**Background**

We make small welding robots and sell them through dealers, who install them in fabrication shops and look after them. Shops that weld frames, trays and brackets in small batches ask for a floor-mounted six-axis robot arm that arrives with its MIG/MAG torch, wire feeder and wire supply. Our existing control cabinet and 220 V servo drives will run it.

We have machining, sheet metal, welding, painting and assembly under one roof. Regional suppliers offer castings, forgings, extrusions, mouldings, gears, heat treatment and coatings.

**Goals**

- Carry 6 kg at the tool flange, with its centre up to 80 mm ahead of the flange and 80 mm off its axis.
- Reach 1.45 m from the waist axis to the wrist centre.
- Turn each of the three main axes at 150°/s or more, and the waist by ±150°.
- With the torch fitted, bend the wrist 90° each way and twist the tool 160° each way.
- Repeat a position within ±0.1 mm.
- Weld at 350 A and 60% duty with 1.2 mm wire.
- Let a dealer replace the wiring that flexes toward the wrist without opening any other wiring.

**Constraints**

- 300 arms a year. Parts and assembly should cost about €9,000 per arm, torch and feeder included, with at most €30,000 of tooling.
- At most 180 kg with torch and full spool, for a dealer's workshop crane.
- Base within 500 × 400 mm, sockets included and plugs out. It bolts to our present plinth: four M16 anchors on a 300 mm square.
- Wrist at most 170 mm across, without torch and cable, to work inside channel frames.
- Tool flange to ISO 9409-1-40-4-M6.
- 5 kg wire spools, 200 mm in diameter, to ISO 544.
- Spatter, grinding dust and 0 to 40 °C.

# The design

### What the load asks of each axis

The payload weighs 6 × 9.81 = 59 N. With the arm straight out, its centre lies up to 1.52 m from the shoulder axis, so the payload takes 90 N·m there. With the links' own weight I estimate 380 N·m, still to be tested. At the wrist the load's centre lies √(196² + 80²) = 212 mm from the bend axis: 12.5 N·m, plus about 1 for the wrist itself.

| Axis | Needs, N·m | Drive gives, rated / peak | Speed | Motor and ratio |
|---|---|---|---|---|
| Waist | acceleration only | 265 / 800 | 175°/s | 1 kW, 105:1 |
| Shoulder | 380 (estimate) | 400 / 1,000 | 175°/s | 1.5 kW, 105:1 |
| Elbow | 137 (estimate) | 167 / 412 | 185°/s | 1 kW, 105:1 |
| Roll | 13.5 | 21 / 44 | 330°/s | 400 W, 1.5 × 50:1 |
| Bend | 13.5 | 15 / 29 | 360°/s | 100 W, 80:1 |
| Twist | 59 N × 0.08 m = 4.7 | 10 / 23 | 600°/s | 100 W, 50:1 |

At 105:1, 175°/s asks 175 / 6 × 105 = 3,060 rpm of the waist and shoulder motors, and 185°/s asks 3,240 rpm of the elbow's. The main axes use cycloidal reducers and the wrist axes strain wave units, because ±0.1 mm at this reach leaves little room for play at the joints. Both kinds contain bearings that carry the next link.

### Where the weight sits

| Choice | Taken | Alternative, and why it loses |
|---|---|---|
| Elbow drive | on the elbow | Behind the shoulder with a parallel link. That saves 8.7 kg × 9.81 × 0.55 m = 47 N·m, but adds a rod, a crank and their bearings. By the estimate the shoulder drive holds without it, but with only 5% to spare. |
| Wrist motors | in the wrist fork | At the elbow with concentric shafts. The two motors cost the shoulder only 1.4 kg × 9.81 × 1.19 m = 16 N·m; long shafts and more bevel gears cost more money. |
| Wire spool | on the turret | On the elbow. 5 kg there adds 27 N·m: 380 + 27 exceeds 400. |
| Torch cable | outside the forearm | Through it. The 14 mm passage has 154 mm², and the wrist leads take 71. The cable's bare copper and hose need 88. A larger hollow wrist would cost more. |

The feeder stays on the elbow, so it pushes wire through only about 1.1 m of torch cable.

The shoulder axis lies 140 mm ahead of the waist and 430 mm up. The lower arm is 550 mm long. The roll axis runs 120 mm above the elbow, and the wrist centre lies 750 mm along it. Reach is 140 + 550 + √(750² + 120²) = 1,449.5 mm.

### Iron near the floor, aluminium farther out

Base, turret and lower arm are iron, since their weight has short levers. Elbow housing and fork are aluminium. At the shoulder's peak, the lower arm sees 1,000 N·m × 67 mm / 6.7×10⁶ mm⁴ = 10 MPa (nominal) at its hatch windows. Even tripled for the windows' corners, that is far below the 100 MPa and more that ductile iron endures in fatigue, so strength doesn't set its 6 to 8 mm walls. It is a one-piece casting, with a tunnel for the conduits.

At 300 a year, sand patterns suit the tooling budget better than permanent moulds for five castings. Cores form the passages, and the pattern needs draft. Mainly seats and holes are machined.

| Pieces | Material | Process |
|---|---|---|
| Base | cast iron | sand cast, milled |
| Turret, lower arm | ductile iron | sand cast, milled |
| Elbow housing | aluminium A356-T6 | cored sand casting, heat-treated, milled |
| Wrist fork | aluminium A356 | cored sand casting, milled |
| Forearm tube, guard tube, sensor adapter | aluminium 6061-T6 | turned |
| Roll collar | steel S355 | turned |
| Wrist body and cap, roll motor plate, torch bracket and clamp, feeder shelf | aluminium 6061-T6 | milled |
| Roll wheel and pinion | 16MnCr5 | turned, hobbed, case-hardened |
| Trunnion, two wrist shafts, tool flange | steel C45 | turned |
| Connector panel, hatches, spool holder, outlet arm, hub plate, wrist motor plates | steel S235 | laser-cut, two of them bent |
| Gland plate, neck plate | steel DC01 | laser-cut |
| Wrist cover | aluminium 5052 | laser-cut |
| Twist cover | PA12 | printed from powder |
| Conduit saddles | acetal | laser-cut, tapped |
| Gaskets | rubber, card, foam | laser-cut |
| Battery board | FR4 | etched, assembled |

The twist cover has a deep dish. Printing it avoids a mould.

### A hollow roll axis

The wrist leads must pass through the centre of the roll drive, so its motor stands 50 mm to the side. Gears of 40 and 60 teeth, module 1, drive a hollow reducer. A fixed guard tube keeps the leads off the turning parts.

The elbow's acceleration would overload that reducer's crossed roller bearing, so a ball bearing 78 mm farther forward shares the tilting moment. I estimate that the crossed roller then keeps 86 of its permitted 124 N·m, to be tested. The forearm tube is 90 mm across with a 65 mm bore.

### Two motors across one fork

Each wrist motor is 108 mm long and lies across the fork, the two facing opposite ways. One belt drives the bend reducer. The other runs 16 mm farther out, clear of the bend motor's encoder, and reaches the twist reducer through a shaft on the bend axis and a mitre gear pair. Over covers and screw heads the wrist measures 152 mm.

### Current, gas and signals

350 A at 60% duty heats like 350 × √0.6 = 271 A without pause. The 95 mm² supply cable carries 2.9 A/mm², the torch cable's 60 mm² carries 4.5. Welding cable and gas hose share one conduit; motor, encoder and feeder lines have the other. Both supplies cross the waist in opposed rolling loops inside the base.

The wrist has its own harness, plugged together in the elbow's hood. Lithium cells on the connector panel keep the encoders' turn counts. Motors, reducers, bearings, seals, belts, mitre gears, feeder, shock sensor and torch are bought.

### Building and servicing it

1. Fit both harnesses in the open base. Clamp their loops to the turret while it hangs above, lower it, and bolt the waist from below. The clamping puts hands under a heavy casting, and safety there is missed: before release we must add stands, for dealers too, that carry the turret meanwhile. The model doesn't have them. With the arm still on it, the turret weighs about 157 − 41 = 116 kg, so we must first work out where the stands take hold, how high the loops let them be, and what keeps the load from tipping.
2. Fit the shoulder reducer and two motors, then the lower arm.
3. Build elbow and forearm tube on the bench and bolt them on. Draw the conduits through and close the hatches.
4. Thread the wrist harness, then join the wrist with six screws.
5. Add feeder, spool holder, wrist motors, covers and panel, then sensor, torch and spool.

To change the wrist harness, the dealer opens the hood and the wrist's covers, and draws off the wrist. Gauge pins and keys across the joints reset the encoders.

### Check against the brief

| Target | Verdict |
|---|---|
| 6 kg, offset 80 / 80 mm | holding torque at the wrist met by calculation; shoulder, elbow and acceleration to be tested |
| Reach 1.45 m | met, 1,449.5 mm |
| Main axes 150°/s, waist ±150° | met, 175°/s at the slowest, ±165° |
| Bend 90°, twist 160° with torch | 105° on the tighter side and 180° planned; cable to be tested |
| ±0.1 mm | to be tested |
| 350 A at 60%, 1.2 mm wire | feeder and torch suit the wire; heating to be tested, first in the torch cable |
| Wrist wiring replaced alone | met, by a separate harness |
| 300 a year, €9,000, €30,000 tooling | not costed; served by sand castings, laser-cut sheet, wrist motors in the fork and the outside torch cable. Before release we must add up quotes for parts, patterns and core boxes, and our own hours |
| 180 kg | about 157 kg estimated, to be weighed |
| Base 500 × 400 mm | met, 442 × 340 mm |
| Plinth | met, four Ø18 holes on a 300 mm square |
| Wrist 170 mm | met, 152 mm |
| Tool flange, spool | met, to the standards named: four M6 on a 40 mm circle with a 50 mm spigot; a 50 mm hub for the spool's bore of at least 50.5 mm |
| Spatter, dust, 0 to 40 °C | seals, gaskets and sleeves fitted; to be tested |

Weak spots I accept:

- The torch cable costs wrist travel: the bare arm bends ±130° and twists ±360°. It also needs room beside the forearm.
- The wire liner is 2 m long for the outstretched arm, and hangs in a wide loop behind when the arm leans back.
- The arm harness is one piece from base to elbow. Replacing it means lifting the turret, which no dealer should do until the stands of step 1 exist.

Two I don't accept. The shoulder has only about 20 N·m in hand at full reach, and that on an estimate: we must work out its moment from weighed links, and fit a larger motor and reducer if it exceeds 400 N·m. And an elbow overrun at full speed loads its stop lug to an estimated 60 to 75 MPa, to be tested. A356 as cast yields at about 85 MPa, and a broken lug would let the forearm swing on, so the elbow housing is heat-treated to T6, which yields at about 165 MPa and costs more.

design.py (build123d, millimetres) builds the pieces and their assembly, and ends with product, the parts list, where each made piece names the folder of its shop programs. Its other words: bodies: what moves as one, the first standing still; joins: how the copies of a body hold; joints: a tree, each at 0 in the pose drawn; couples: gears, screws, belts and cables; springs: their two ends; order: each copy with the way it comes from, and how far; show: about six seconds of the product at work; stands: false if it is held, hung or bolted down; mounted: what a wall, door or bench holds; carries: the load of its use; yearly: how many are made in a year; spec: the ratings, loads, sizes and flows of such a product; drives: what moves each axis; tools: tool points with their payload; harnesses: wires and cables with their ends, holds and runs, cut to length; tolerances: datums, sizes and fits that matter, by piece. Part 1 of 6:

FILE: design.py
"""Six-axis arc welding robot, 6 kg payload, 1.45 m reach, with spool, wire feeder and MIG torch."""

from dataclasses import dataclass
from functools import cache
from math import acos, atan, atan2, cos, degrees, hypot, pi, radians, sin, sqrt, tan

from build123d import *


# Metric screws by size: pitch, clearance hole, cap head, key, counterbore
PITCH = {3: 0.5, 4: 0.7, 5: 0.8, 6: 1, 8: 1.25, 10: 1.5, 12: 1.75, 14: 2, 25: 1.5, 32: 1.5}
CLEAR = {3: 3.4, 4: 4.5, 5: 5.5, 6: 6.6, 8: 9, 10: 11, 12: 13, 14: 15.5, 32: 32.5}
HEAD = {3: 5.5, 4: 7, 5: 8.5, 6: 10, 8: 13, 10: 16, 12: 18, 14: 21}
KEY = {3: 2.5, 4: 3, 5: 4, 6: 5, 8: 6, 10: 8, 12: 10, 14: 12}
SINK = {3: 6.5, 4: 8, 5: 10, 6: 11, 10: 17, 14: 23}
DRILL_POINT = 140
DRAFT = 1.5
SLIP = 0.02  # off the radius of a pilot or of a shaft that slides in
RUN = 0.04  # off the radius of what turns in a bought unit
TIGHT = 0.02  # off the hole that a dowel is pressed into
DIAMOND_LAND, DIAMOND_WAIST = 0.25, 0.75  # of a diamond pin's diameter: the width of its two lands, and across its relieved sides
DIAMOND_PLAY = 0.03  # off the diameter of its head
PIN_COLLAR, PIN_COLLAR_T = 2, 1  # its collar: over the shank's diameter, and thick
PIN_RECESS, PIN_RECESS_DEPTH = PIN_COLLAR + 0.5, PIN_COLLAR_T + 0.2
PIN_POSITION = 0.02  # the zone that the axis of a reamed pin hole lies in
BOND = 0.02  # room all round a bearing for its retaining compound
WAY = {"+X": (1, 0, 0), "-X": (-1, 0, 0), "+Y": (0, 1, 0), "-Y": (0, -1, 0), "+Z": (0, 0, 1), "-Z": (0, 0, -1)}
TO_FAR, TO_NEAR, TO_FRONT, TO_BACK, FLIP = Rot(-90, 0, 0), Rot(90, 0, 0), Rot(0, 90, 0), Rot(0, -90, 0), Rot(180, 0, 0)
CENTRE = [(0, 0)]


def polar(r, angle, at=(0, 0)):
    return at[0] + r * cos(radians(angle)), at[1] + r * sin(radians(angle))


def ring(pcd, count, start=0, at=(0, 0)):
    return [polar(pcd / 2, start + 360 * k / count, at) for k in range(count)]


def grid(us, vs):
    return [(u, v) for u in us for v in vs]


def both(size):
    return -size, size


def point(axis, level, spot):
    """The point at a level along an axis; spot gives the other two coordinates in the order x, y, z."""
    return {"X": (level, *spot), "Y": (spot[0], level, spot[1]), "Z": (*spot, level)}[axis[-1]]


def tilted(tilt, x, z):
    """Where a point of a piece lies once the piece is turned about its y."""
    return polar(hypot(x, z), degrees(atan2(z, x)) - tilt)


@dataclass
class Holes:
    """A pattern of like holes in the face that looks toward side. kind: drill, tap, ream, or bore (flat floor)."""

    kind: str
    side: str
    level: float
    spots: list
    d: float
    depth: float
    through: bool = False
    sunk: tuple = None  # counterbore: diameter, depth
    back: tuple = None  # spot face at the far end: diameter, depth
    lead: float = 0  # lead-in chamfer
    fine: float = 0  # the pitch, if it isn't the coarse one
    tilt: float = 0  # slanted holes: side, level and spots hold for the piece turned so far about its y

    @property
    def pitch(self):
        return (self.fine or PITCH[self.d]) if self.kind == "tap" else 0

    @property
    def mouth(self):
        return self.sunk[0] if self.sunk else self.d

    def places(self, lift=0):
        seat = lift - (self.sunk[1] if self.sunk else 0)
        return [Rot(0, -self.tilt, 0) * Plane(point(self.side, self.level, s), z_dir=WAY[self.side]).offset(seat).location for s in self.spots]

    def drilled(self):
        """The drill's diameter, and the depth that its full diameter reaches."""
        d, more = {"tap": (self.d - self.pitch + 0.01, 3 * self.pitch), "ream": (self.d - (0.1 if self.d < 5 else 0.2 if self.d < 13 else 0.5), 1)}.get(self.kind, (self.d, 0))
        return round(d, 1) if more else d, self.depth + (0 if self.through else more)


def collar_recess(side, level, spot, d):
    """The recess that a diamond pin's collar seats in, and that the mating piece covers."""
    return Holes("bore", side, level, [spot], d + PIN_RECESS, PIN_RECESS_DEPTH)


@dataclass(frozen=True)
class Servo:
    """An AC servomotor with brake and encoder. Its face lies at z = 0 and its shaft points to -z."""

    name: str
    square: float
    pcd: float
    screw: int
    pilot: float
    pilot_height: float
    shaft: float
    shaft_length: float
    key: float
    flange: float
    stator: float
    brake: float
    encoder: float
    grams: float

    @property
    def small(self):
        return self.square < 60

    def spots(self, at=(0, 0)):
        return ring(self.pcd, 2 if self.small else 4, -45, at)

    def sockets(self):
        """The mouths of the power socket and the encoder socket."""
        if self.small:
            return (0, -self.square / 2 - 4.5, 44), (0, -self.square / 2 - 3.5, 61)
        return (self.square / 2 + 8, -self.square / 10, self.stator - 14), (self.square / 2 + 6, self.square / 6, self.stator + self.brake + self.encoder / 2)


@dataclass(frozen=True)
class Cycloid:
    """A two-stage cycloidal reducer. Its output face lies at z = 0 and its motor toward +z."""

    name: str
    output: float
    pilot: float
    flange: float
    flange_from: float
    flange_to: float
    length: float
    pcd: float
    screw: int
    bolt: int
    bolt_row: float
    bolt_corner: tuple
    motor_at: float
    grams: float

    def spots(self, at=(0, 0)):
        return ring(self.pcd, 16, 180 / 16, at)

    def bolts(self, x=0):
        return [(x + u, v) for u, v in grid(both(self.bolt_row), [0]) + grid(*map(both, self.bolt_corner))]


@dataclass(frozen=True)
class Roller:
    """A hard stop: a steel stud with a urethane tyre. Its seat lies at z = 0; below it come a plain shank and a fine thread."""

    tyre: float
    height: float
    core: float
    shank: float
    thread: int
    pitch: float
    length: float
    grams: float

    def seat(self, side, level, spot):
        return Holes("tap", side, level, [spot], self.thread, self.length + 2, sunk=(self.core, self.shank) if self.shank else None, fine=self.pitch)


# Axes
SHOULDER_X, SHOULDER_Z = 140, 430
ARM_LENGTH, ROLL_Z, FOREARM_LENGTH, FLANGE_X = 550, 120, 750, 116
SHOULDER_AT, ROLL_AT = (SHOULDER_X, SHOULDER_Z), (0, ROLL_Z)
LEAN, RISE, ROLL, BEND = 37, 45.5, -39, 106
PAYLOAD = 6
WAIST_RANGE, SHOULDER_RANGE, ELBOW_RANGE = both(165), (-75, 135), (-97, 83)
OVERRUN = 2  # from the controller's limits to the hard stops of the three main axes
ZERO_PIN, ZERO_KEY = 6, 4  # the gauges that go across each joint while its encoder is set
LOWER = Pos(SHOULDER_X, 0, SHOULDER_Z) * Rot(0, -90 - LEAN, 0)
ELBOW = Pos((LOWER * Pos(ARM_LENGTH, 0, 0)).position) * Rot(0, -RISE, 0)
TUBE = ELBOW * Pos(0, 0, ROLL_Z) * Rot(ROLL, 0, 0)
FORK = TUBE * Pos(FOREARM_LENGTH, 0, 0)
WRIST = FORK * Rot(0, BEND, 0)

# Motors and reducers, to catalogue sizes
SERVO_110 = Servo("AC servomotor 110 frame 220 V 1.5 kW 4.8 Nm, 24 V brake, 17-bit absolute encoder, oil seal", 110, 130, 8, 95, 5, 19, 35, 6, 12, 130, 50, 35, 7200)
SERVO_80 = Servo("AC servomotor 80 frame 220 V 1 kW 3.2 Nm, 24 V brake, 17-bit absolute encoder, oil seal", 80, 90, 6, 70, 3, 19, 35, 6, 10, 100, 40, 30, 3700)
SERVO_60 = Servo("AC servomotor 60 frame 220 V 400 W 1.3 Nm, 24 V brake, 17-bit absolute encoder, oil seal", 60, 70, 5, 50, 3, 14, 30, 5, 8, 110, 48, 31, 1900)
SERVO_40 = Servo("AC servomotor 40 frame 220 V 100 W 0.32 Nm, 24 V brake, 17-bit absolute encoder", 40, 46, 4, 30, 2.5, 8, 25, 3, 6, 72, 20, 16, 700)
RV_40 = Cycloid("cycloidal reducer RV-40E 105:1 with main bearings, lip seal and input gear", 135, 160, 190, 31, 55, 76, 175, 8, 14, 42, (40, 28), 106, 9800)
RV_20 = Cycloid("cycloidal reducer RV-20E 105:1 with main bearings, lip seal and input gear", 105, 124, 146, 24, 44, 65, 135, 6, 10, 30, (29, 19), 85, 5000)
RV_RATIO, RV_NOSE, RV_RECESS, RV_POCKET, RV_RING_Z, RV_CORD = 105, 6, 4, 24, 7, 2.5
INPUT_TIP, INPUT_PINION, INPUT_HUB, INPUT_GAP = 12, 22, 30, 2
CARRIER_RING, MOTOR_CORD, SQUEEZE, PLUG_PITCH = (35, 2.5), 1.5, 0.2, 1  # O-rings and plugs that close the grease rooms
ROLL_UNIT = "sealed hollow strain wave reducer SHG-17-2UH 50:1 with crossed roller bearing"
ROLL_RATIO, ROLL_BOSS, ROLL_BODY, ROLL_FLANGE, ROLL_HOLLOW, ROLL_INPUT, ROLL_SPIGOT = 50, 45, 64, 80, 19, 38, 25
ROLL_SPLIT, ROLL_LENGTH, ROLL_INPUT_Z = 20, 39, -14
ROLL_CASE_PCD, ROLL_OUTPUT_PCD, ROLL_INPUT_PCD = 54, 73.5, 32
ROLL_CASE_TAPS = Holes("tap", "-Z", 0, ring(ROLL_CASE_PCD, 12), 3, 9)
ROLL_OUTPUT_HOLES = Holes("drill", "-Z", ROLL_SPLIT, ring(ROLL_OUTPUT_PCD, 12), CLEAR[3], ROLL_LENGTH - ROLL_SPLIT, True)
ROLL_INPUT_TAPS = Holes("tap", "-Z", ROLL_INPUT_Z, ring(ROLL_INPUT_PCD, 4), 3, 7)
FLAT_UNIT = "sealed flat strain wave reducer size 17, {}:1, with crossed roller bearing and input shaft"
BEND_RATIO, TWIST_RATIO = 80, 50
FLAT_OUTPUT, FLAT_NOSE, FLAT_FLANGE, FLAT_FROM, FLAT_TO, FLAT_END = 38, 49, 62, 17, 28, 38.5
FLAT_CASE_SPOTS, FLAT_OUTPUT_SPOTS = ring(55.5, 10), ring(17, 6)
FLAT_OUTPUT_TAPS = Holes("tap", "-Z", 0, FLAT_OUTPUT_SPOTS, 4, 8)
SMALL_SHAFT, SMALL_KEY, SMALL_KEY_SEAT = 8, (8, 3), 2.2  # parallel keys 3x3x8 to DIN 6885, as wide as those of the 40 frame motors
SMALL_KEY_TOP = SMALL_KEY_SEAT + SMALL_KEY[1]
WAIST_Z, SHOULDER_Y, ELBOW_Y, ROLL_X, BEND_Y, TWIST_X = 226, -94, -100, 112, -25, 102  # the reducers' mounting faces


def carrier_seal(pilot):
    """The O-ring's seat in the floor of a carrier's pilot, inside its bolts."""
    bore, cord = CARRIER_RING
    return Holes("bore", pilot.side, pilot.level - sum(WAY[pilot.side]) * pilot.depth, pilot.spots, bore + 2 * cord, (1 - SQUEEZE) * cord)


def motor_seal(motor, side, level, spot):
    """The O-ring's seat round a motor's pilot."""
    return Holes("bore", side, level, [spot], motor.pilot + 4.2, (1 - SQUEEZE) * MOTOR_CORD)


# Conduit clamps and hard stops
CONDUIT_BORE, CONDUIT = 23, 30.9
CLAMP_SIZE, CLAMP_SCREWS = (59, 30, 42), 20
CLAMP_BOLTS = Holes("drill", "+Z", CLAMP_SIZE[2], grid(both(CLAMP_SCREWS), [0]), CLEAR[6], CLAMP_SIZE[2], True, (SINK[6], 5.5))
TWIN_SIZE, TWIN_APART = (80, 30, 40), 22
TWIN_BOLT = Holes("drill", "+Z", TWIN_SIZE[2], CENTRE, CLEAR[6], TWIN_SIZE[2], True, (SINK[6], 10))
SADDLE_WIDTH, SADDLE_T, SADDLE_EYE, SADDLE_HEIGHT, SADDLE_MOUTH = 86, 12, 63, 75, 26  # the conduits snap in, and the tunnel's wall keeps them there
SADDLE_TAPS = Holes("tap", "-Y", 0, grid(both(TWIN_APART), [SADDLE_T / 2]), 5, 16)
CLIP_T, CLIP_BORES, GROMMET_SLIT = 1.5, (9, 20, 5), 0.2
WAIST_ROLLER = Roller(60, 32, 30, 18, 24, 2, 40, 450)
BUFFER_D, BUFFER_HEIGHT, BUFFER_STUD = 30, 30, 12

# Base
FOOT, PAD, PAD_TOP, PAD_SIZE, ANCHOR, JACK, FOOT_PIN = 340, 20, 22, 90, 150, 125, 105
BASE_RIM, BASE_FLOOR, BASE_UNDER, BASE_PARTING, COLUMN_TOP = 227, 18, 3, 19, 204
BASE_OUT = [(0, BASE_UNDER), (167.5, BASE_UNDER), (168, BASE_PARTING), (164.2, BASE_RIM), (0, BASE_RIM)]
V_RING_R, V_RING_Z, V_RING_WIDTH = 162, 221, 8  # the seat of a V-ring VL-325, which closes the well against the turret
BASE_WELL = [(78, BASE_FLOOR, 14), (157, BASE_FLOOR, 6), (158, BASE_RIM + 20), (74, BASE_RIM + 20)]
COLUMN_IN = [(0, -1), (68, -1), (65, COLUMN_TOP, 3), (0, COLUMN_TOP)]
BOX_X, BOX_HALF, BOX_TOP, BOX_OPENING = -237, 120, 149, (208, 116)
BOX_Z, BOX_DRAFT, BOX_CORNER, POST_FOOT = (BASE_UNDER + BOX_TOP) / 2, 1, 6, BOX_TOP - 5
STOP_POST, STOP_POST_TOP, WAIST_STOP_X = [(-150, -50), (-150, 50), (-236, 28, 14), (-236, -28, 14)], 215, -210
WAIST_ZERO_R, WAIST_ZERO_ANGLE = 186, 207
ZERO_POST, ZERO_POST_CORNER, ZERO_POST_R = (44, 24), 11, WAIST_ZERO_R - 10
WAIST_ZERO_AT = polar(WAIST_ZERO_R, WAIST_ZERO_ANGLE)
LOOP_LOW, LOOP_HIGH, LOOP_ANGLES = (118, 21), (126, 246), (138, -138)  # clamps of the waist loops: radius and seat; the arm's harness and the welding supply roll opposite each other
BASE_ANCHORS = Holes("drill", "-Z", 0, grid(both(ANCHOR), both(ANCHOR)), 18, PAD, True, back=(33, 2))  # for M16 washers to ISO 7089
BASE_JACKS = Holes("tap", "-Z", 0, grid(both(JACK), both(ANCHOR)), 10, PAD_TOP, True)
BASE_PINS = Holes("ream", "-Z", 0, grid(both(FOOT_PIN), both(ANCHOR)), 8, PAD_TOP, True)
BASE_CLAMP, BASE_CLAMP_OUTER = (Holes("tap", "-Z", z, [polar(LOOP_LOW[0] + r, angle) for angle in LOOP_ANGLES], 6, LOOP_LOW[1] - z, True) for r, z in zip(both(CLAMP_SCREWS), (BASE_UNDER, 0)))
BASE_PILOT = Holes("bore", "+Z", WAIST_Z + RV_RECESS, CENTRE, RV_40.output, RV_RECESS, lead=1)
BASE_BOLTS = Holes("drill", "+Z", WAIST_Z, RV_40.bolts(), CLEAR[14], 20, True, back=(23, 3))
BASE_SEAL = carrier_seal(BASE_PILOT)
BASE_DRAIN = Holes("tap", "+Z", WAIST_Z, CENTRE, 8, WAIST_Z - COLUMN_TOP, True, fine=PLUG_PITCH)
GREASE_Z, FITTING_LENGTH, FITTING_THREAD = 110, 14, 5.5  # a hose leads the waist's lower grease port out to the side of the box
BASE_HOSE = Holes("drill", "-X", -80, [(0, GREASE_Z)], 10, 16, True)
BASE_GREASE = Holes("tap", "+Y", BOX_HALF, [(-150, GREASE_Z)], 8, BOX_HALF - BOX_OPENING[0] / 2, True, fine=PLUG_PITCH)
EARTH_FACE, EARTH_Z = 18, 24  # machined, and masked against paint
BASE_EARTH = Holes("tap", "+Z", EARTH_Z, [(-100, -36)], 4, EARTH_Z - BASE_UNDER, True)
BASE_WEEPS = Holes("drill", "-Z", BASE_UNDER, [*ring(250, 4), (-200, 0)], 5, BASE_FLOOR - BASE_UNDER, True)
BASE_ZERO = Holes("ream", "+Z", STOP_POST_TOP, [WAIST_ZERO_AT], ZERO_PIN, 12)
BASE_STOP = WAIST_ROLLER.seat("+Z", STOP_POST_TOP, (WAIST_STOP_X, 0))
PANEL_SIZE, PANEL_T, PANEL_GASKET_T = (232, 144), 5, 1.5
PANEL_SPOTS = grid(both(110), both(40)) + grid(both(50), both(66))
BASE_PANEL = Holes("tap", "-X", BOX_X, [(y, BOX_Z + z) for y, z in PANEL_SPOTS], 5, 11)

# Inlet of welding current and gas, on a flat of the box's near wall
SUPPLY_AT, SUPPLY_Y, SUPPLY_SIZE, SUPPLY_NIPPLE, SUPPLY_RUN_OUT = (-195, 78), -116, (40, 96), 16, 62.5
SUPPLY_WALL = -SUPPLY_Y - BOX_OPENING[0] / 2
SUPPLY_SOCKET, SUPPLY_GAS, SUPPLY_REACH = (0, -16), (0, 16), SUPPLY_WALL + 14  # terminal and outlet nipple reach so far behind the block, into the box
SUPPLY_BOLTS = Holes("drill", "+Z", 26, grid([0], both(39)), CLEAR[6], 26, True, (SINK[6], 6))
BASE_SUPPLY = [Holes(kind, "-Y", SUPPLY_Y, [(SUPPLY_AT[0] + u, SUPPLY_AT[1] + v) for u, v in spots], d, SUPPLY_WALL, True) for kind, spots, d in (
    ("drill", [SUPPLY_SOCKET], 25), ("drill", [SUPPLY_GAS], 13), ("tap", SUPPLY_BOLTS.spots, 6))]

# Connector panel and battery board
POWER_AT, POWER_CUT, POWER_BODY = (-40, -10), (108, 35), (140, 43, 28)  # bulkhead housing, size 24B
POWER_SPOTS = [(POWER_AT[0] + u, POWER_AT[1] + v) for u, v in grid(both(65), both(16))]
# One module for each axis; those of the wrist have a pair to spare each, and the frame has two earth contacts
POWER_MODULES = [POWER_AT[0] + 15 * (k - 2.5) for k in range(6)]
POWER_PINS = [(x + u, POWER_AT[1] + v) for modules, rows in ((POWER_MODULES, (-10.5, -3.5, 3.5)), (POWER_MODULES[3:], [10.5])) for x in modules for u, v in grid(both(3.5), rows)]
POWER_EARTHS = [(POWER_AT[0] + u, POWER_AT[1]) for u in both(48)]
SIGNAL_AT, SIGNAL_CUT = (-30, 38), 20  # M23 square flange socket
SIGNAL_SPOTS = ring(28, 4, 45, SIGNAL_AT)
EARTH_AT, SOCKET_DEPTH = (-82, 44), 10
BOARD_AT, BOARD_SIZE, BOARD_T, BOARD_LIFT = (54, 0), (84, 104), 1.6, 8
BOARD_SPOTS = grid(both(37), both(47))
CELLS, CELL_PEG = (-28, -9), (6, 23.25)
PANEL_TAPS = [Holes("tap", "+Z", PANEL_T, spots, d, PANEL_T, True) for d, spots in (
    (4, POWER_SPOTS), (3, SIGNAL_SPOTS), (3, [(BOARD_AT[0] + u, v) for u, v in BOARD_SPOTS]), (4, [EARTH_AT]))]
SIGNAL_NETS = ["+5V", "GND", *(f"DATA{axis}{line}" for axis in range(1, 7) for line in "AB"), "BAT_SENSE", "GND", "SCREEN"]


def encoder_nets(axis):
    return "+5V", "GND", f"DATA{axis}A", f"DATA{axis}B", "VBAT", "GND", "SCREEN"


# Turret
SKIRT_Z, SKIRT_IN, SKIRT_OUT, SEAL_TRACK, DECK_UNDER, COLLAR_R, CUP_R = 218, 171, 176, V_RING_Z + V_RING_WIDTH, 250, 68, 60
WAIST_MOTOR_Z, SHOULDER_SEAT, SHOULDER_MOTOR_Y = WAIST_Z + RV_40.motor_at, SHOULDER_Y + RV_40.flange_to, SHOULDER_Y + RV_40.motor_at
TURRET_OUT = [(0, SKIRT_Z), (SKIRT_OUT, SKIRT_Z), (SKIRT_OUT, 235, 3), (168, 241, 4), (168, 264, 10), (105, 274, 8), (105, 312, 10), (COLLAR_R, 338, 10), (COLLAR_R, 424), (0, 424)]
TURRET_UNDER = [(0, SKIRT_Z - 1), (160, SKIRT_Z - 1), (159, DECK_UNDER, 3), (0, DECK_UNDER)]
CUP = [(0, WAIST_MOTOR_Z - 2), (CUP_R, WAIST_MOTOR_Z - 2, 3), (CUP_R, 430), (0, 430)]
RIM_Z = 386
CUP_RIM = [(-80, RIM_Z), (14, RIM_Z, 60), (52, 426), (-80, 426)]
UPRIGHT_R, UPRIGHT_FOOT = 98, [(62, 255), (146, 255), (150, 305, 40), (212, 366), SHOULDER_AT, (62, 380)]
BUTTRESS_X, BUTTRESS = (108, 132), [(0, 262), (84, 262), (0, 372)]
WAIST_LUG, WAIST_LUG_HALF = [(162, 220), (222, 220, 4), (222, 248, 4), (162, 260)], 18
WAIST_EAR, EAR_DRAFT = [(-138, 252), (-138, 264), (-175, 264, 3), (-175, 252, 3)], 1
SHOULDER_STOP_R, SHOULDER_LUG, SHOULDER_LUG_Y = 135, (36, 88), -43  # the lug on the lower arm's back, with a buffer on each flank
CORBEL_X, CORBEL = both(26), [(SHOULDER_LUG_Y, RIM_Z), (SHOULDER_LUG_Y, RIM_Z - 16, 10), (-62, RIM_Z - 42), (-62, RIM_Z)]  # the rear buffer lands on it
ANVIL_ANGLE = 90 - SHOULDER_RANGE[1] - OVERRUN  # the front buffer lands on the anvil
ANVIL_AT = polar(SHOULDER_LUG[1] / 2 + BUFFER_HEIGHT - 1.5, ANVIL_ANGLE - 90, polar(SHOULDER_STOP_R, ANVIL_ANGLE, SHOULDER_AT))
ANVIL, ANVIL_Y = [(*polar(-22, ANVIL_ANGLE, ANVIL_AT), 6), (120, 258), (150, 244), (*polar(20, ANVIL_ANGLE, ANVIL_AT), 4)], -71
ARM_LUG = (100, -84)  # radius and angle of the lower arm's zeroing ear
SHOULDER_SET = 45  # the forward lean at which the ear is pinned to the turret
SHOULDER_ZERO_AT = polar(ARM_LUG[0], 90 + ARM_LUG[1] - SHOULDER_SET, SHOULDER_AT)
TWIN_AT, TWIN_SEAT, TWIN_SEAT_WIDTH, TWIN_RIB = (-120, -92), 278, 35, (66, 27)
TWIN_RIB_END, TWIN_RIB_Z = TWIN_AT[1] - 16, TWIN_SEAT - 8
GREASE_AT, GREASE_BOSS_ROOT, GREASE_BOSS_Y, CLIP_RISE = (10, 315), 50, 108, 27  # the waist's upper grease port opens into the motor's bore, above the reducer
CABLE_HOLE_AT, WELD_HOLE_AT, BUSH_BORES = polar(134, 163), polar(134, 186), (17.6, 21)
SPOOL_AT, SPOOL_FOOT, SPOOL_PAD, SPOOL_FOOT_Y = (-135, 424), (-84, 304), (28, 46), 84  # on the far side, out of the elbow's way
TURRET_ROOM = Holes("bore", "-Z", DECK_UNDER, CENTRE, RV_40.flange + 3, WAIST_Z + RV_40.flange_to - DECK_UNDER)
TURRET_PILOT = Holes("bore", "-Z", WAIST_Z + RV_40.flange_to, CENTRE, RV_40.pilot, RV_POCKET, lead=1)
TURRET_CASE = Holes("tap", "-Z", TURRET_PILOT.level, RV_40.spots(), 8, 19)
TURRET_ROOF = TURRET_PILOT.level + RV_POCKET
TURRET_MOTOR_BORE = Holes("bore", "-Z", TURRET_ROOF, CENTRE, SERVO_80.pilot, WAIST_MOTOR_Z - TURRET_ROOF, True, back=(110, 5))
TURRET_MOTOR = Holes("tap", "+Z", WAIST_MOTOR_Z, SERVO_80.spots(), 6, 12)
TURRET_SEAL, UPRIGHT_SEAL = motor_seal(SERVO_80, "+Z", WAIST_MOTOR_Z, (0, 0)), motor_seal(SERVO_110, "+Y", SHOULDER_MOTOR_Y, SHOULDER_AT)
TURRET_CABLE = Holes("bore", "-Z", DECK_UNDER, [CABLE_HOLE_AT, WELD_HOLE_AT], 42, 15, True, back=(50, 20))  # the finished harnesses pass, with plugs, lug and gland
TURRET_CLAMP = Holes("tap", "-Z", LOOP_HIGH[1], [polar(LOOP_HIGH[0] + r, angle) for angle, r in grid(LOOP_ANGLES, both(CLAMP_SCREWS))], 6, 12)
UPRIGHT_PILOT = Holes("bore", "-Y", SHOULDER_SEAT, [SHOULDER_AT], RV_40.pilot, RV_POCKET, lead=1)
UPRIGHT_BORE = Holes("bore", "-Y", SHOULDER_SEAT + RV_POCKET, [SHOULDER_AT], SERVO_110.pilot, SHOULDER_MOTOR_Y - SHOULDER_SEAT - RV_POCKET, True)
UPRIGHT_CASE = Holes("tap", "-Y", SHOULDER_SEAT, RV_40.spots(SHOULDER_AT), 8, 19)
TURRET_ZERO = Holes("ream", "-Z", WAIST_EAR[0][1], [WAIST_ZERO_AT], ZERO_PIN, WAIST_EAR[1][1] - WAIST_EAR[0][1], True)
UPRIGHT_ZERO = Holes("ream", "-Y", SHOULDER_SEAT + 2, [SHOULDER_ZERO_AT], ZERO_PIN, 14)
TURRET_TWIN = Holes("tap", "+Z", TWIN_SEAT, [TWIN_AT], 6, 12)
TURRET_SPOOL = Holes("tap", "+Y", SPOOL_FOOT_Y, ring(24, 2, 90, SPOOL_FOOT), 8, 14)
UPRIGHT_MOTOR = Holes("tap", "+Y", SHOULDER_MOTOR_Y, SERVO_110.spots(SHOULDER_AT), 8, 16)
UPRIGHT_GREASE = Holes("tap", "+Y", SHOULDER_MOTOR_Y - 2, [polar(70, 90, SHOULDER_AT)], 8, 25, True, fine=PLUG_PITCH)
TURRET_GREASE = Holes("tap", "+Y", GREASE_BOSS_Y, [GREASE_AT], 8, 20, sunk=(14, 10), lead=0.3, fine=PLUG_PITCH)
TURRET_GREASE_WAY = Holes("drill", "+Y", GREASE_BOSS_Y - TURRET_GREASE.sunk[1], [GREASE_AT], 7, 66, True)
TURRET_CLIP = Holes("tap", "+Y", GREASE_BOSS_Y, [(GREASE_AT[0], GREASE_AT[1] + CLIP_RISE)], 5, 10)

# Lower arm: x from the shoulder to the elbow
ARM_FOOT_R, ARM_HEAD_R, ARM_WAIST_X, ARM_PARTING, ARM_EDGE = 81, 67, 300, -110, 5
ARM_FACE, ARM_BACK, ARM_FLOOR, ARM_WALL = -157, -74, -118, 7
TUNNEL_FROM, TUNNEL_TO, FOOT_DISH_R, HEAD_DISH_R = 58, 483, 63, 51
ARM_SIDE = [(-90, -134), (20, -142, 80), (TUNNEL_FROM - 8, ARM_FACE, 25), (TUNNEL_TO + 8, ARM_FACE, 40), (545, -143, 150), (625, -138),
            (625, ELBOW_Y + RV_RECESS), (468, ELBOW_Y + RV_RECESS, 30), (422, ARM_BACK, 30), (124, ARM_BACK, 20), (98, SHOULDER_Y + RV_RECESS, 20), (-90, SHOULDER_Y + RV_RECESS)]
TUNNEL_SIDE = [(-80, -170), (TUNNEL_FROM, -170), (TUNNEL_FROM, ARM_FACE + 6, 3), (TUNNEL_TO, ARM_FACE + 6, 3), (TUNNEL_TO, -170), (620, -170),
               (620, ARM_FLOOR), (502, ARM_FLOOR, 30), (415, ARM_BACK - ARM_WALL, 30), (128, ARM_BACK - ARM_WALL, 30), (62, ARM_FLOOR, 20), (-80, ARM_FLOOR)]  # inside
TUNNEL_HALF = [(0, FOOT_DISH_R), (70, FOOT_DISH_R, 150), (200, 59, 150), (430, 59, 150), (470, HEAD_DISH_R, 150), (ARM_LENGTH, HEAD_DISH_R)]
ARM_PADS, ARM_PAD, ARM_PAD_RISE = (160, 387), (28, 40), 4
ARM_LUG_R, ARM_LUG_Y, ARM_LUG_EDGE = 11, (-114, -96), 0.5
FLANK_PADS, FLANK_PAD, FLANK_PAD_Y = [(65, 75), (205, 67.5)], (12, 6), (-126, -96)
HATCHES, HATCH, HATCH_WINDOW, HATCH_T, HATCH_Y = (200, 372), (72, 116), (40, 88), 6, ARM_BACK + 2
HATCH_SPOTS = grid(both(28), both(46))
ARM_PILOTS = [Holes("bore", "+Y", y + RV_RECESS, [(x, 0)], rv.output, RV_RECESS, lead=1) for x, y, rv in ((0, SHOULDER_Y, RV_40), (ARM_LENGTH, ELBOW_Y, RV_20))]
ARM_SEALS = [carrier_seal(pilot) for pilot in ARM_PILOTS]
ARM_FOOT_BOLTS = Holes("drill", "-Y", ARM_FLOOR - 1, RV_40.bolts(), CLEAR[14], SHOULDER_Y - ARM_FLOOR + 1, True, (SINK[14], 15))
HEAD_RECESS = Holes("bore", "-Y", ARM_FLOOR, [(ARM_LENGTH, 0)], 84, 1)
ARM_HEAD_BOLTS = Holes("drill", "-Y", ARM_FLOOR, RV_20.bolts(ARM_LENGTH), CLEAR[10], ELBOW_Y - ARM_FLOOR, True, (SINK[10], 10), lead=HEAD_RECESS.depth + 0.3)
ARM_DRAINS = [Holes("tap", "-Y", ARM_FLOOR, [(x, 0)], 8, y - ARM_FLOOR, True, fine=PLUG_PITCH) for x, y in ((0, SHOULDER_Y), (ARM_LENGTH, ELBOW_Y))]
ARM_ZERO_HOLE = Holes("ream", "-Y", ARM_LUG_Y[0], [polar(*ARM_LUG)], ZERO_PIN, ARM_LUG_Y[1] - ARM_LUG_Y[0], True)
BUFFER_TAPS = [Holes("tap", side, z, [(SHOULDER_STOP_R, SHOULDER_LUG_Y - BUFFER_D / 2)], 8, BUFFER_STUD + 2) for side, z in zip(("-Z", "+Z"), both(SHOULDER_LUG[1] / 2))]
BUFFER_SEAT_Y = SHOULDER_LUG_Y - BUFFER_D - 0.5
ELBOW_STOP_R, ELBOW_STOP_ANGLE, ELBOW_ZERO_R = 96, 28, 110
HEAD_LUG, HEAD_LUG_FOOT, HEAD_LUG_Y, HEAD_SEAT = (37, 26), 46, -49, 14  # the lug behind the arm's head, with a buffer on each flank
SHOULDER_LUG_LENGTH, SHOULDER_LUG_ROOT, HEAD_LUG_LENGTH = SHOULDER_LUG[0] + 2, ARM_BACK - 12, HEAD_LUG[0] + 1  # where their draft starts
HEAD_LUG_AT, HEAD_BUFFER_AT, HEAD_ZERO_AT = (polar(r, 180 + ELBOW_STOP_ANGLE, (ARM_LENGTH, 0)) for r in (ELBOW_STOP_R + 2, ELBOW_STOP_R, ELBOW_ZERO_R))
HEAD_SEAT_Y, (HEAD_TAP_X, HEAD_TAP_Z) = HEAD_LUG_Y - BUFFER_D - 1, tilted(ELBOW_STOP_ANGLE, *HEAD_BUFFER_AT)
HEAD_SEATS = ring(HEAD_LUG[1] + HEAD_SEAT, 2, ELBOW_STOP_ANGLE + 90, HEAD_LUG_AT)
ARM_STOP = Holes("tap", "-Z", HEAD_TAP_Z - HEAD_LUG[1] / 2, [(HEAD_TAP_X, HEAD_LUG_Y - BUFFER_D / 2)], 8, HEAD_LUG[1], True, tilt=ELBOW_STOP_ANGLE)
ARM_HEAD_ZERO = Holes("ream", "+Y", HEAD_LUG_Y, [HEAD_ZERO_AT], ZERO_PIN, 10)
ARM_HATCH = Holes("tap", "+Y", HATCH_Y, [(x + u, v) for x in HATCHES for u, v in HATCH_SPOTS], 5, 2 + ARM_WALL, True)
SADDLE_SPOTS = grid([0], both(TWIN_APART))

# Elbow housing: the origin on the elbow's axis, x along the forearm
ELBOW_SEAT, ELBOW_MOTOR_Y, ELBOW_BOSS_R = ELBOW_Y + RV_20.flange_to, ELBOW_Y + RV_20.motor_at, 76
WEB_Y, WEB_BACK = -46, ELBOW_MOTOR_Y - 2
WEB_FRONT, WEB_BLENDS = 137, (60, 10)
WEB_EDGE = [(-60, 0), (-45, 0), (55, -48), (100, -14, 10), (WEB_FRONT + 3, 22), (WEB_FRONT + 3, -70), (-60, -70)]
WEB_RIB = 88
# The lugs that the lower arm's buffers land on: the angle of the arm's lug there
ELBOW_STOPS = [(270 + limit + ELBOW_STOP_ANGLE + side * OVERRUN, side) for limit, side in zip(ELBOW_RANGE, both(1))]
LUG_FACE, ELBOW_LUG_Y, GUSSET_Y = HEAD_LUG[1] / 2 + BUFFER_HEIGHT - 1.2, -75, ELBOW_SEAT + 1
ELBOW_LUG = [(72, LUG_FACE, 4), (111, LUG_FACE, 4), (96, 70, 6), (57, 70, 4)]  # along the arm's lug, and square to it
LUG_GUSSET = [(40, LUG_FACE), *ELBOW_LUG[1:3], (58, 82, 40), (0, ELBOW_BOSS_R - 4)]  # ties the rear lug to the boss, through the boss's whole depth
HOOD_AT, HOOD_R, HOOD_WALL, HOOD_X = (0, 136), 66, 6, 38
# The hood steps in at a seam, and flows down into the barrel: x, half width, height of the widest line, top
HOOD = [(-50, HOOD_R, 140, 203), (76, HOOD_R, 131, 203), (77, 65.2, 131, 202.2), (84, 65.1, 130, 201.2), (92, 64.9, 128.5, 196.5), (100, 64.6, 127, 190), (108, 64.2, 125.5, 185.5),
        (116, 63.8, 124, 184), (126, 63.4, 122, 183.4), (WEB_FRONT, 63, ROLL_Z, 183)]
HOOD_EDGE = [(HOOD_X, 215), (HOOD_X, 122, 18), (-12, 114, 20), (-32, 92, 20), (-43, 50), (-60, 50), (-60, 215)]
GEAR_FACE, GEAR_FLOOR, BARREL_END = 80, 104, 190
BARREL_STEP, BARREL_SPIGOT = 179, 4
BARREL = [(0, WEB_FRONT), (HOOD[-1][1], WEB_FRONT), (62.2, BARREL_STEP - 1), (61, BARREL_STEP), (61, BARREL_END - 2), (0, BARREL_END - 2)]
BARREL_IN = [(0, ROLL_X - 2), (47, ROLL_X - 2, 4), (47, BARREL_END + 10), (0, BARREL_END + 10)]
GEAR_MODULE, PINION_TEETH, WHEEL_TEETH, BACKLASH = 1, 40, 60, 0.06
PINION_AT, PINION_CASE = (30, ROLL_Z - 40), 68
POSTS, POST_SIZE, POST_TOP = (65, 128), (17, 60), 212
ELBOW_CLAMP = (78, -110)  # radius and angle of the conduit clamp
ROLL_PLATE_T, ROLL_PLATE_R, ROLL_PLATE_SQUARE, ROLL_GASKET_T = 8, 45, 62, 0.5
ROLL_PLATE_SEAT = GEAR_FACE - ROLL_GASKET_T
ROLL_PLATE_X = ROLL_PLATE_SEAT - ROLL_PLATE_T
ROLL_MOTOR_SPOTS = sorted(SERVO_60.spots(PINION_AT), key=lambda s: hypot(s[0], s[1] - ROLL_Z))
ELBOW_PILOT = Holes("bore", "-Y", ELBOW_SEAT, CENTRE, RV_20.pilot, RV_POCKET, lead=1)
ELBOW_BORE = Holes("bore", "-Y", ELBOW_SEAT + RV_POCKET, CENTRE, SERVO_80.pilot, ELBOW_MOTOR_Y - ELBOW_SEAT - RV_POCKET, True)
ELBOW_CASE = Holes("tap", "-Y", ELBOW_SEAT, RV_20.spots(), 6, 17)
ELBOW_MOTOR_TAPS = Holes("tap", "+Y", ELBOW_MOTOR_Y, SERVO_80.spots(), 6, 10.5)
ELBOW_SEAL = motor_seal(SERVO_80, "+Y", ELBOW_MOTOR_Y, (0, 0))
ELBOW_GREASE = Holes("tap", "-Y", ELBOW_BORE.level, [(-50, 0)], 8, ELBOW_BORE.depth - 2, True, fine=PLUG_PITCH)
ELBOW_CLAMP_TAPS = Holes("tap", "+Y", ELBOW_MOTOR_Y, [polar(ELBOW_CLAMP[0] + r, ELBOW_CLAMP[1]) for r in both(CLAMP_SCREWS)], 6, 10.5)
ELBOW_POSTS = Holes("tap", "+Z", POST_TOP, grid(POSTS, both(18)), 6, 11)
ELBOW_CLIP = Holes("tap", "+Y", 68, [(140, ROLL_Z), (97, 150)], 5, 10)
ELBOW_ZERO = Holes("ream", "-Y", WEB_Y, [(0, -ELBOW_ZERO_R)], ZERO_PIN, WEB_BACK - WEB_Y, True)
GEAR_CASE_PLUGS = [Holes("tap", "+Y", ELBOW_CLIP.level, [(93, z)], 8, depth, True, fine=PLUG_PITCH) for z, depth in ((PINION_AT[1], 14), (ROLL_Z + 6, 36))]  # grease inlet and vent
BARREL_PILOT = Holes("bore", "+X", ROLL_X, [ROLL_AT], ROLL_BOSS, ROLL_X - GEAR_FLOOR, True, lead=0.5)
BARREL_CASE = Holes("drill", "+X", ROLL_X, ring(ROLL_CASE_PCD, 12, 0, ROLL_AT), CLEAR[3], ROLL_X - GEAR_FLOOR, True)
COLLAR_PCD = 111
BARREL_COLLAR = Holes("tap", "+X", BARREL_END, ring(COLLAR_PCD, 8, 22.5, ROLL_AT), 4, 11)
GEAR_CASE_TAPS = Holes("tap", "-X", GEAR_FACE, [polar(40, a, ROLL_AT) for a in (50, 130, 180)], 4, 10)
GEAR_CASE_DOWELS = Holes("ream", "-X", GEAR_FACE, [polar(40, a, ROLL_AT) for a in (20, 155)], 4 - TIGHT, 8, lead=0.3)
PLATE_DOWEL, PLATE_DOWEL_SEAT = (4, 14), 7
GEAR_CASE_RECESS = collar_recess("-X", GEAR_FACE, GEAR_CASE_DOWELS.spots[1], PLATE_DOWEL[0])
GEAR_CASE_MOTOR = Holes("tap", "-X", GEAR_FACE, ROLL_MOTOR_SPOTS[1:], 5, 11)

# Roll drive
GUARD_D, GUARD_BUSH, WHEEL_SEAL = 18, 12, (17, 25, 4)  # the seal in the wheel's bore runs on the guard tube
ROLL_PLATE_SEAL = motor_seal(SERVO_60, "-X", ROLL_PLATE_X, PINION_AT)
ROLL_PLATE_HOLES = [Holes(kind, "-X", ROLL_PLATE_X, spots, d, ROLL_PLATE_T, True, lead=lead) for kind, spots, d, lead in (
    ("bore", [PINION_AT], SERVO_60.pilot, 0), ("ream", [ROLL_AT], GUARD_D, 0.5), ("ream", GEAR_CASE_DOWELS.spots, 4, 0),
    ("drill", GEAR_CASE_TAPS.spots, CLEAR[4], 0), ("drill", GEAR_CASE_MOTOR.spots, CLEAR[5], 0), ("tap", ROLL_MOTOR_SPOTS[:1], 5, 0))]
GUARD_OUT = [(10.5, ROLL_PLATE_X - 2, -0.3), (10.5, ROLL_PLATE_X), (GUARD_D / 2 + 0.03, ROLL_PLATE_X), (GUARD_D / 2 + 0.03, GEAR_FACE), (WHEEL_SEAL[0] / 2, GEAR_FACE + 1), (WHEEL_SEAL[0] / 2, 160, -0.6)]
GUARD_IN = [(7, ROLL_PLATE_X - 2, -1), (7, 160, -0.5)]
WHEEL_WIDTH, PINION_WIDTH, PINION_HUB, PINION_HUB_R = 12.5, 14, 8, 13
WHEEL_R, PINION_R = GEAR_MODULE * (WHEEL_TEETH / 2 + 1), GEAR_MODULE * (PINION_TEETH / 2 + 1)
WHEEL_OUT, WHEEL_IN = [(WHEEL_R, 0, -0.3), (WHEEL_R, WHEEL_WIDTH, -0.3)], [(ROLL_SPIGOT / 2, 0, -0.5), (ROLL_SPIGOT / 2, WHEEL_WIDTH, -0.5)]
WHEEL_HOLES = Holes("drill", "+Z", WHEEL_WIDTH, ring(ROLL_INPUT_PCD, 4), CLEAR[3], WHEEL_WIDTH, True)
PINION_OUT = [(PINION_R, 0, -0.3), (PINION_R, PINION_WIDTH, -0.3), (PINION_HUB_R, PINION_WIDTH, 0.8), (PINION_HUB_R, PINION_WIDTH + PINION_HUB, -0.5)]
PINION_IN = [(SERVO_60.shaft / 2, 0, -0.5), (SERVO_60.shaft / 2, PINION_WIDTH + PINION_HUB, -0.5)]
KEY_RISE = 2
KEYWAY_TOP = SERVO_60.shaft / 2 + KEY_RISE + 0.3  # DIN 6885
PINION_TAP = Holes("tap", "+X", PINION_HUB_R, [(0, PINION_WIDTH + PINION_HUB / 2)], 4, 5, True)
GLAND_AT, GLAND_SPACER, GLAND_PLATE_T, GLAND_THREAD, GLAND_BORE = (0, 133), 35, 2, 32, 25
GLAND_X = ROLL_PLATE_X - GLAND_SPACER - GLAND_PLATE_T
GLAND_PLATE, GLAND_PLATE_EDGE = (HOOD_R, HOOD[0][3] - GLAND_AT[1]), [(-70, 8), (-54, 8, 2), (-54, -20, 4), (70, -20), (70, 80), (-70, 80)]  # it closes the back of the hood
GLAND_SPOTS = [(y, z - GLAND_AT[1]) for y, z in GEAR_CASE_TAPS.spots[:2]]

# Collar and forearm tube: z along the forearm, from the elbow's axis
TUBE_R, TUBE_BORE, REGISTER_R, JOURNAL_R = 45, 65, 33, 40 - BOND
TUBE_FROM, TUBE_TO, COLLAR_END = ROLL_X + ROLL_LENGTH, 528, 232
ROLL_BEARING, ROLL_SEAL = (80, 100, 10), (80, 95, 5)  # bore, outside, width
# The ball bearing sits in the collar's nose, 78 from the reducer's crossed roller. The collar is steel, and keeps its fit on ring and spigot when warm
COLLAR_SEAT, COLLAR_SHOULDER = ROLL_BEARING[1] / 2 + BOND, 223
SEAL_FLOOR = COLLAR_SHOULDER + 0.5 + ROLL_SEAL[2]
TUBE_SHOULDER = SEAL_FLOOR + 1
COLLAR_OUT = [(61, BARREL_END, -0.6), (60.5, 221, 3), (48, COLLAR_END)]
COLLAR_IN = [(COLLAR_SEAT, BARREL_END, -0.5), (COLLAR_SEAT, COLLAR_SHOULDER), (ROLL_SEAL[1] / 2, COLLAR_SHOULDER, -0.5), (ROLL_SEAL[1] / 2, SEAL_FLOOR), (TUBE_R + 0.7, SEAL_FLOOR), (TUBE_R + 0.7, COLLAR_END, -0.5)]
COLLAR_HOLES = Holes("drill", "+Z", COLLAR_END, ring(COLLAR_PCD, 8, 22.5), CLEAR[4], COLLAR_END - BARREL_END, True, (SINK[4], 15))
SPIGOT, NECK_PLATE_T, WRIST_BUNDLE, NECK_EYE = 5, 2, 9.5, 14
NECK_SEAT = TUBE_TO - SPIGOT - NECK_PLATE_T - 0.1  # the neck plate is shut in here, and stays on the harness when the wrist is drawn off
TUBE_OUT = [(JOURNAL_R, TUBE_FROM, -0.8), (JOURNAL_R, TUBE_SHOULDER, 1), (TUBE_R, TUBE_SHOULDER, -0.5), (TUBE_R, TUBE_TO, -0.4)]
TUBE_IN = [(REGISTER_R, TUBE_FROM, -0.5), (REGISTER_R, TUBE_FROM + 6), (TUBE_BORE / 2, TUBE_FROM + 6), (TUBE_BORE / 2, NECK_SEAT),
           (REGISTER_R + 1, NECK_SEAT), (REGISTER_R + 1, TUBE_TO, -0.5)]
NECK_PCD, NECK_SPREAD, NECK_SPLAY = 79, (-35, 0, 35), 10  # two groups of three screws, which lean out so that a straight driver passes above and below the fork
NECK_GROUPS = [(side * NECK_SPLAY, [polar(NECK_PCD / 2, side * 90 + angle) for angle in NECK_SPREAD]) for side in both(1)]
TUBE_ROOT = Holes("tap", "-Z", TUBE_FROM, ring(ROLL_OUTPUT_PCD, 12), 3, 8)
NECK_MOUTH, NECK_GRIP = tilted(NECK_SPLAY, -NECK_PCD / 2, TUBE_TO)[1], 6.5  # along a group's middle screw: where it enters the tube, and from there to its head
TUBE_TIP = [Holes("tap", "+Z", NECK_MOUTH + 0.5, [(tilted(tilt, -z, TUBE_TO)[0], y) for y, z in spots], 5, 15.5, tilt=tilt) for tilt, spots in NECK_GROUPS]
TUBE_DOWEL = Holes("ream", "+Z", TUBE_TO, [(0, NECK_PCD / 2)], 4 - TIGHT, 6, lead=0.3)
ROLL_SLOT_END, ROLL_SLOT_DEPTH = 242, 2.5  # the gauge key lies in the tube and slides into a notch of the collar, on the far side

# Wrist fork: the origin at the wrist's centre, y along the bend axis
FORK_R, FORK_REAR, FORK_CORNER, FORK_HALF, CHEEK_Y, BELT_FLOOR, FORK_RIM = 38, -167, 28, 64, 37, 48, 6.5
NECK_X, NECK_FLANGE, NECK_BLEND = TUBE_TO - FOREARM_LENGTH, 7, 12
NECK = [(NECK_X + NECK_FLANGE, TUBE_R, TUBE_R), (-208, 41, 41), (-200, 35.5, 35.5), (-190, 33, 33), (-178, 36, 34), (-166, 43, 35.5), (-152, 48, 36.5), (-136, 49, 37)]  # x, half width, half height
NECK_IN = [(0, NECK_X - 20), (26, NECK_X - 20), (26, -186), (30, -164), (30, -150), (0, -150)]
SCALLOP_D, SCALLOP_OUT, SCALLOP_LENGTH, SCALLOP_FLOOR = 32, 11.3, 22, tilted(NECK_SPLAY, NECK_X, NECK_PCD / 2)[0] + NECK_GRIP
FORK_GAP = [(60, -44), (60, 44), (-84.5, 44), (-59.5, 14, 20), (-59.5, -14, 20), (-84.5, -44)]
MOTOR_ROOM = [(-160, -31, 15), (-80, -31, 4), (-69, -17.5, 4), (-69, 17.5, 4), (-80, 31, 4), (-160, 31, 15)]
BEND_SPAN, TWIST_SPAN, WRIST_MOTOR_Y, LEDGE_X, LEDGE_Z, LEDGE = 91.5, 133.5, 38, -8, 26, (14, 8)
FAR_SHIFT = 16  # the twist belt runs so much further out, behind the bend motor's encoder and under a dished cover
FAR_FLOOR, DISH_INSET = WRIST_MOTOR_Y + FAR_SHIFT, 14
COVER_T, COVER_INSET = 2, 3.3
GASKET_T, GASKET_GAP, GASKET_WIDTH, COVER_SHOULDER = 1.5, 1, 9, 4  # the screws' shoulders set the foam's squeeze
COVER_HOLE, TWIST_COVER_HOLE = 4.3, 4.8  # ISO 273, fine where cut by laser and coarse where printed
COVER_SPOTS = grid((-108, -20), both(FORK_R - COVER_INSET)) + grid((FORK_REAR + COVER_INSET, FORK_R - COVER_INSET), [0])
FORK_COVERS = [Holes("tap", side, y, COVER_SPOTS, 3, 7) for side, y in (("-Y", -FORK_HALF), ("+Y", FORK_HALF))]

FORK_SEAT = Holes("bore", "-Y", -BELT_FLOOR, CENTRE, FLAT_FLANGE + 0.5, BELT_FLOOR + BEND_Y - FLAT_FROM)
FORK_PILOT = Holes("bore", "-Y", BEND_Y - FLAT_FROM, CENTRE, FLAT_NOSE, FLAT_FROM - BEND_Y - CHEEK_Y, True, lead=0.3)
FORK_CASE = Holes("tap", "-Y", FORK_PILOT.level, FLAT_CASE_SPOTS, 3, FORK_PILOT.depth, True)
BEND_BEARING, CROSS_BEARING, TWIST_BEARING, CROSS_SEAL = (30, 47, 9), (8, 16, 5), (12, 28, 8), (8, 14, 4)
FORK_BEARING = Holes("bore", "-Y", CHEEK_Y, CENTRE, BEND_BEARING[1] + 2 * BOND, FAR_FLOOR - CHEEK_Y, True)
FORK_ZERO = Holes("ream", "+Y", FAR_FLOOR, [(-27.5, 0)], ZERO_KEY, FAR_FLOOR - CHEEK_Y, True)
FORK_BOLTS = [Holes("drill", "+X", SCALLOP_FLOOR, [(y, tilted(tilt, NECK_X, z)[1]) for y, z in spots], CLEAR[5], NECK_GRIP + 2, True, tilt=tilt) for tilt, spots in NECK_GROUPS]
FORK_DOWEL = Holes("ream", "-X", NECK_X, [(NECK_PCD / 2, 0)], 4, 4.5)
FORK_PLATE = Holes("ream", "-X", NECK_X - SPIGOT, grid([0], both(29.5)), 3 - TIGHT, 5)
MOTOR_PLATE_T, MOTOR_SLOT = 4, 7.5
MOTOR_PLATE_TAPS = Holes("tap", "+Z", MOTOR_PLATE_T, SERVO_40.spots(), 4, MOTOR_PLATE_T, True)
PULLEY_TEETH, BELT_PITCH, PULLEY_Y, PULLEY_FACE, PULLEY_LENGTH, BELT_WIDTH = 24, 3, 53.5, (2.7, 9.2), 10, 6  # HTD 3M
FAR_PULLEY_Y = PULLEY_Y + FAR_SHIFT
PULLEY_R, PULLEY_SCREW_Z = PULLEY_TEETH * BELT_PITCH / (2 * pi) - 0.38, 6
PULLEY_TAP = Holes("tap", "+X", 11.5, [(0, PULLEY_SCREW_Z)], 3, 8, True)
MITRE_TEETH, MITRE_BACK, MITRE_SCREW_Z = 24, 21, 17.5  # module 1
MITRE_TAP = Holes("tap", "+X", 10, [(0, MITRE_SCREW_Z)], 3, 6.5, True)

# Wrist body: x along the twist axis
BODY_HALF, BODY_END, BODY_EDGE, CAP_T, CAP_EDGE, CAP_SPOTS = 35, 92, 5, 8, 1, grid(both(28), both(28))
TRUNNION_SEAT, TRUNNION_SPOTS = 28, ring(39, 4, 45)
BODY_NEAR = [Holes("bore", "-Y", -BODY_HALF, CENTRE, FLAT_NOSE + 2, 8, lead=0.5), Holes("bore", "-Y", BEND_Y - 2, CENTRE, FLAT_OUTPUT, 2, lead=0.3),
             Holes("drill", "-Y", BEND_Y, FLAT_OUTPUT_SPOTS, CLEAR[4], 6, True)]
BODY_FAR = [Holes("bore", "+Y", BODY_HALF, CENTRE, 47, BODY_HALF - TRUNNION_SEAT, lead=0.5), Holes("bore", "+Y", TRUNNION_SEAT, CENTRE, 28, TRUNNION_SEAT - BEND_Y - 6, lead=0.5),
            Holes("tap", "+Y", TRUNNION_SEAT, TRUNNION_SPOTS, 3, 7), Holes("ream", "+Y", BODY_HALF, FORK_ZERO.spots, ZERO_KEY, 6)]
TWIST_SHOULDER, TWIST_END, COUPLING_ROOM = 32, TWIST_X - FLAT_TO - 1, 36
TWIST_SEAT = TWIST_SHOULDER - TWIST_BEARING[2]  # the bearing stops here, which sets the mitre gear on its apex
BODY_FRONT = [Holes("bore", "+X", BODY_END, CENTRE, FLAT_FLANGE, BODY_END - TWIST_X + FLAT_TO, lead=0.5), Holes("bore", "+X", TWIST_X - FLAT_TO, CENTRE, 48, TWIST_X - FLAT_TO - COUPLING_ROOM),
              Holes("bore", "+X", COUPLING_ROOM, CENTRE, TWIST_BEARING[1] + 2 * BOND, COUPLING_ROOM - TWIST_SEAT, lead=0.5),
              Holes("tap", "+X", TWIST_X - FLAT_TO, [(v, u) for u, v in FLAT_CASE_SPOTS], 3, 7), Holes("tap", "+X", BODY_END, CAP_SPOTS, 4, 10)]
MITRE_ROOM = Holes("bore", "+X", TWIST_SEAT, CENTRE, 26, TWIST_SEAT - 2)
BODY_PLUGS = Holes("tap", "+Z", BODY_HALF, [(17, 0), (0, -12)], 8, 24, True, fine=PLUG_PITCH)  # grease inlet and vent of the mitre gears
ZERO_SLOT_R, CAP_SLOT_DEPTH, FLANGE_SLOT_DEPTH = 27, 2, 4  # the gauge key goes into both on the far side
CAP_HOLES = [Holes("bore", "+Z", CAP_T, CENTRE, FLAT_NOSE + 0.2, CAP_T, True, lead=0.5), Holes("drill", "+Z", CAP_T, CAP_SPOTS, CLEAR[4], CAP_T, True, (18, 4))]  # the screws' seats scallop the corners
CIRCLIP_GROOVE = (14.3, FAR_FLOOR, 1.6)  # DIN 471: radius, from, width
# Two circlips take the mitre gear's thrust from the twist shaft through its bearing into the body
SMALL_GROOVE, BORE_GROOVE = (5.75, TWIST_SEAT - 1.1, 1.1), (14.7, TWIST_SHOULDER, 1.3)  # DIN 471 and DIN 472
CIRCLIP, SMALL_CIRCLIP, BORE_CIRCLIP = (34.5, 3), (15.1, 3), (23.6, 8)  # the diameter of the free rim, and the gap
CIRCLIP_PLAY = 0.1  # in its groove
TRUNNION_OUT = [(14 - SLIP, MITRE_BACK, -0.5), (14 - SLIP, TRUNNION_SEAT), (23, TRUNNION_SEAT, -0.3), (23, TRUNNION_SEAT + 4, -0.3), (16.5, TRUNNION_SEAT + 4),
                (16.5, FAR_FLOOR - BEND_BEARING[2]), (14.99, FAR_FLOOR - BEND_BEARING[2]), (14.99, FAR_FLOOR + 5, -0.8), (11, FAR_FLOOR + 5), (11, FAR_PULLEY_Y, -0.5)]
CROSS_SEAT = CROSS_BEARING[1] / 2 + BOND
CROSS_BEARINGS = MITRE_BACK, FAR_PULLEY_Y - CROSS_BEARING[2]
CROSS_SEAL_END = MITRE_BACK + CROSS_BEARING[2] + 1 + CROSS_SEAL[2]
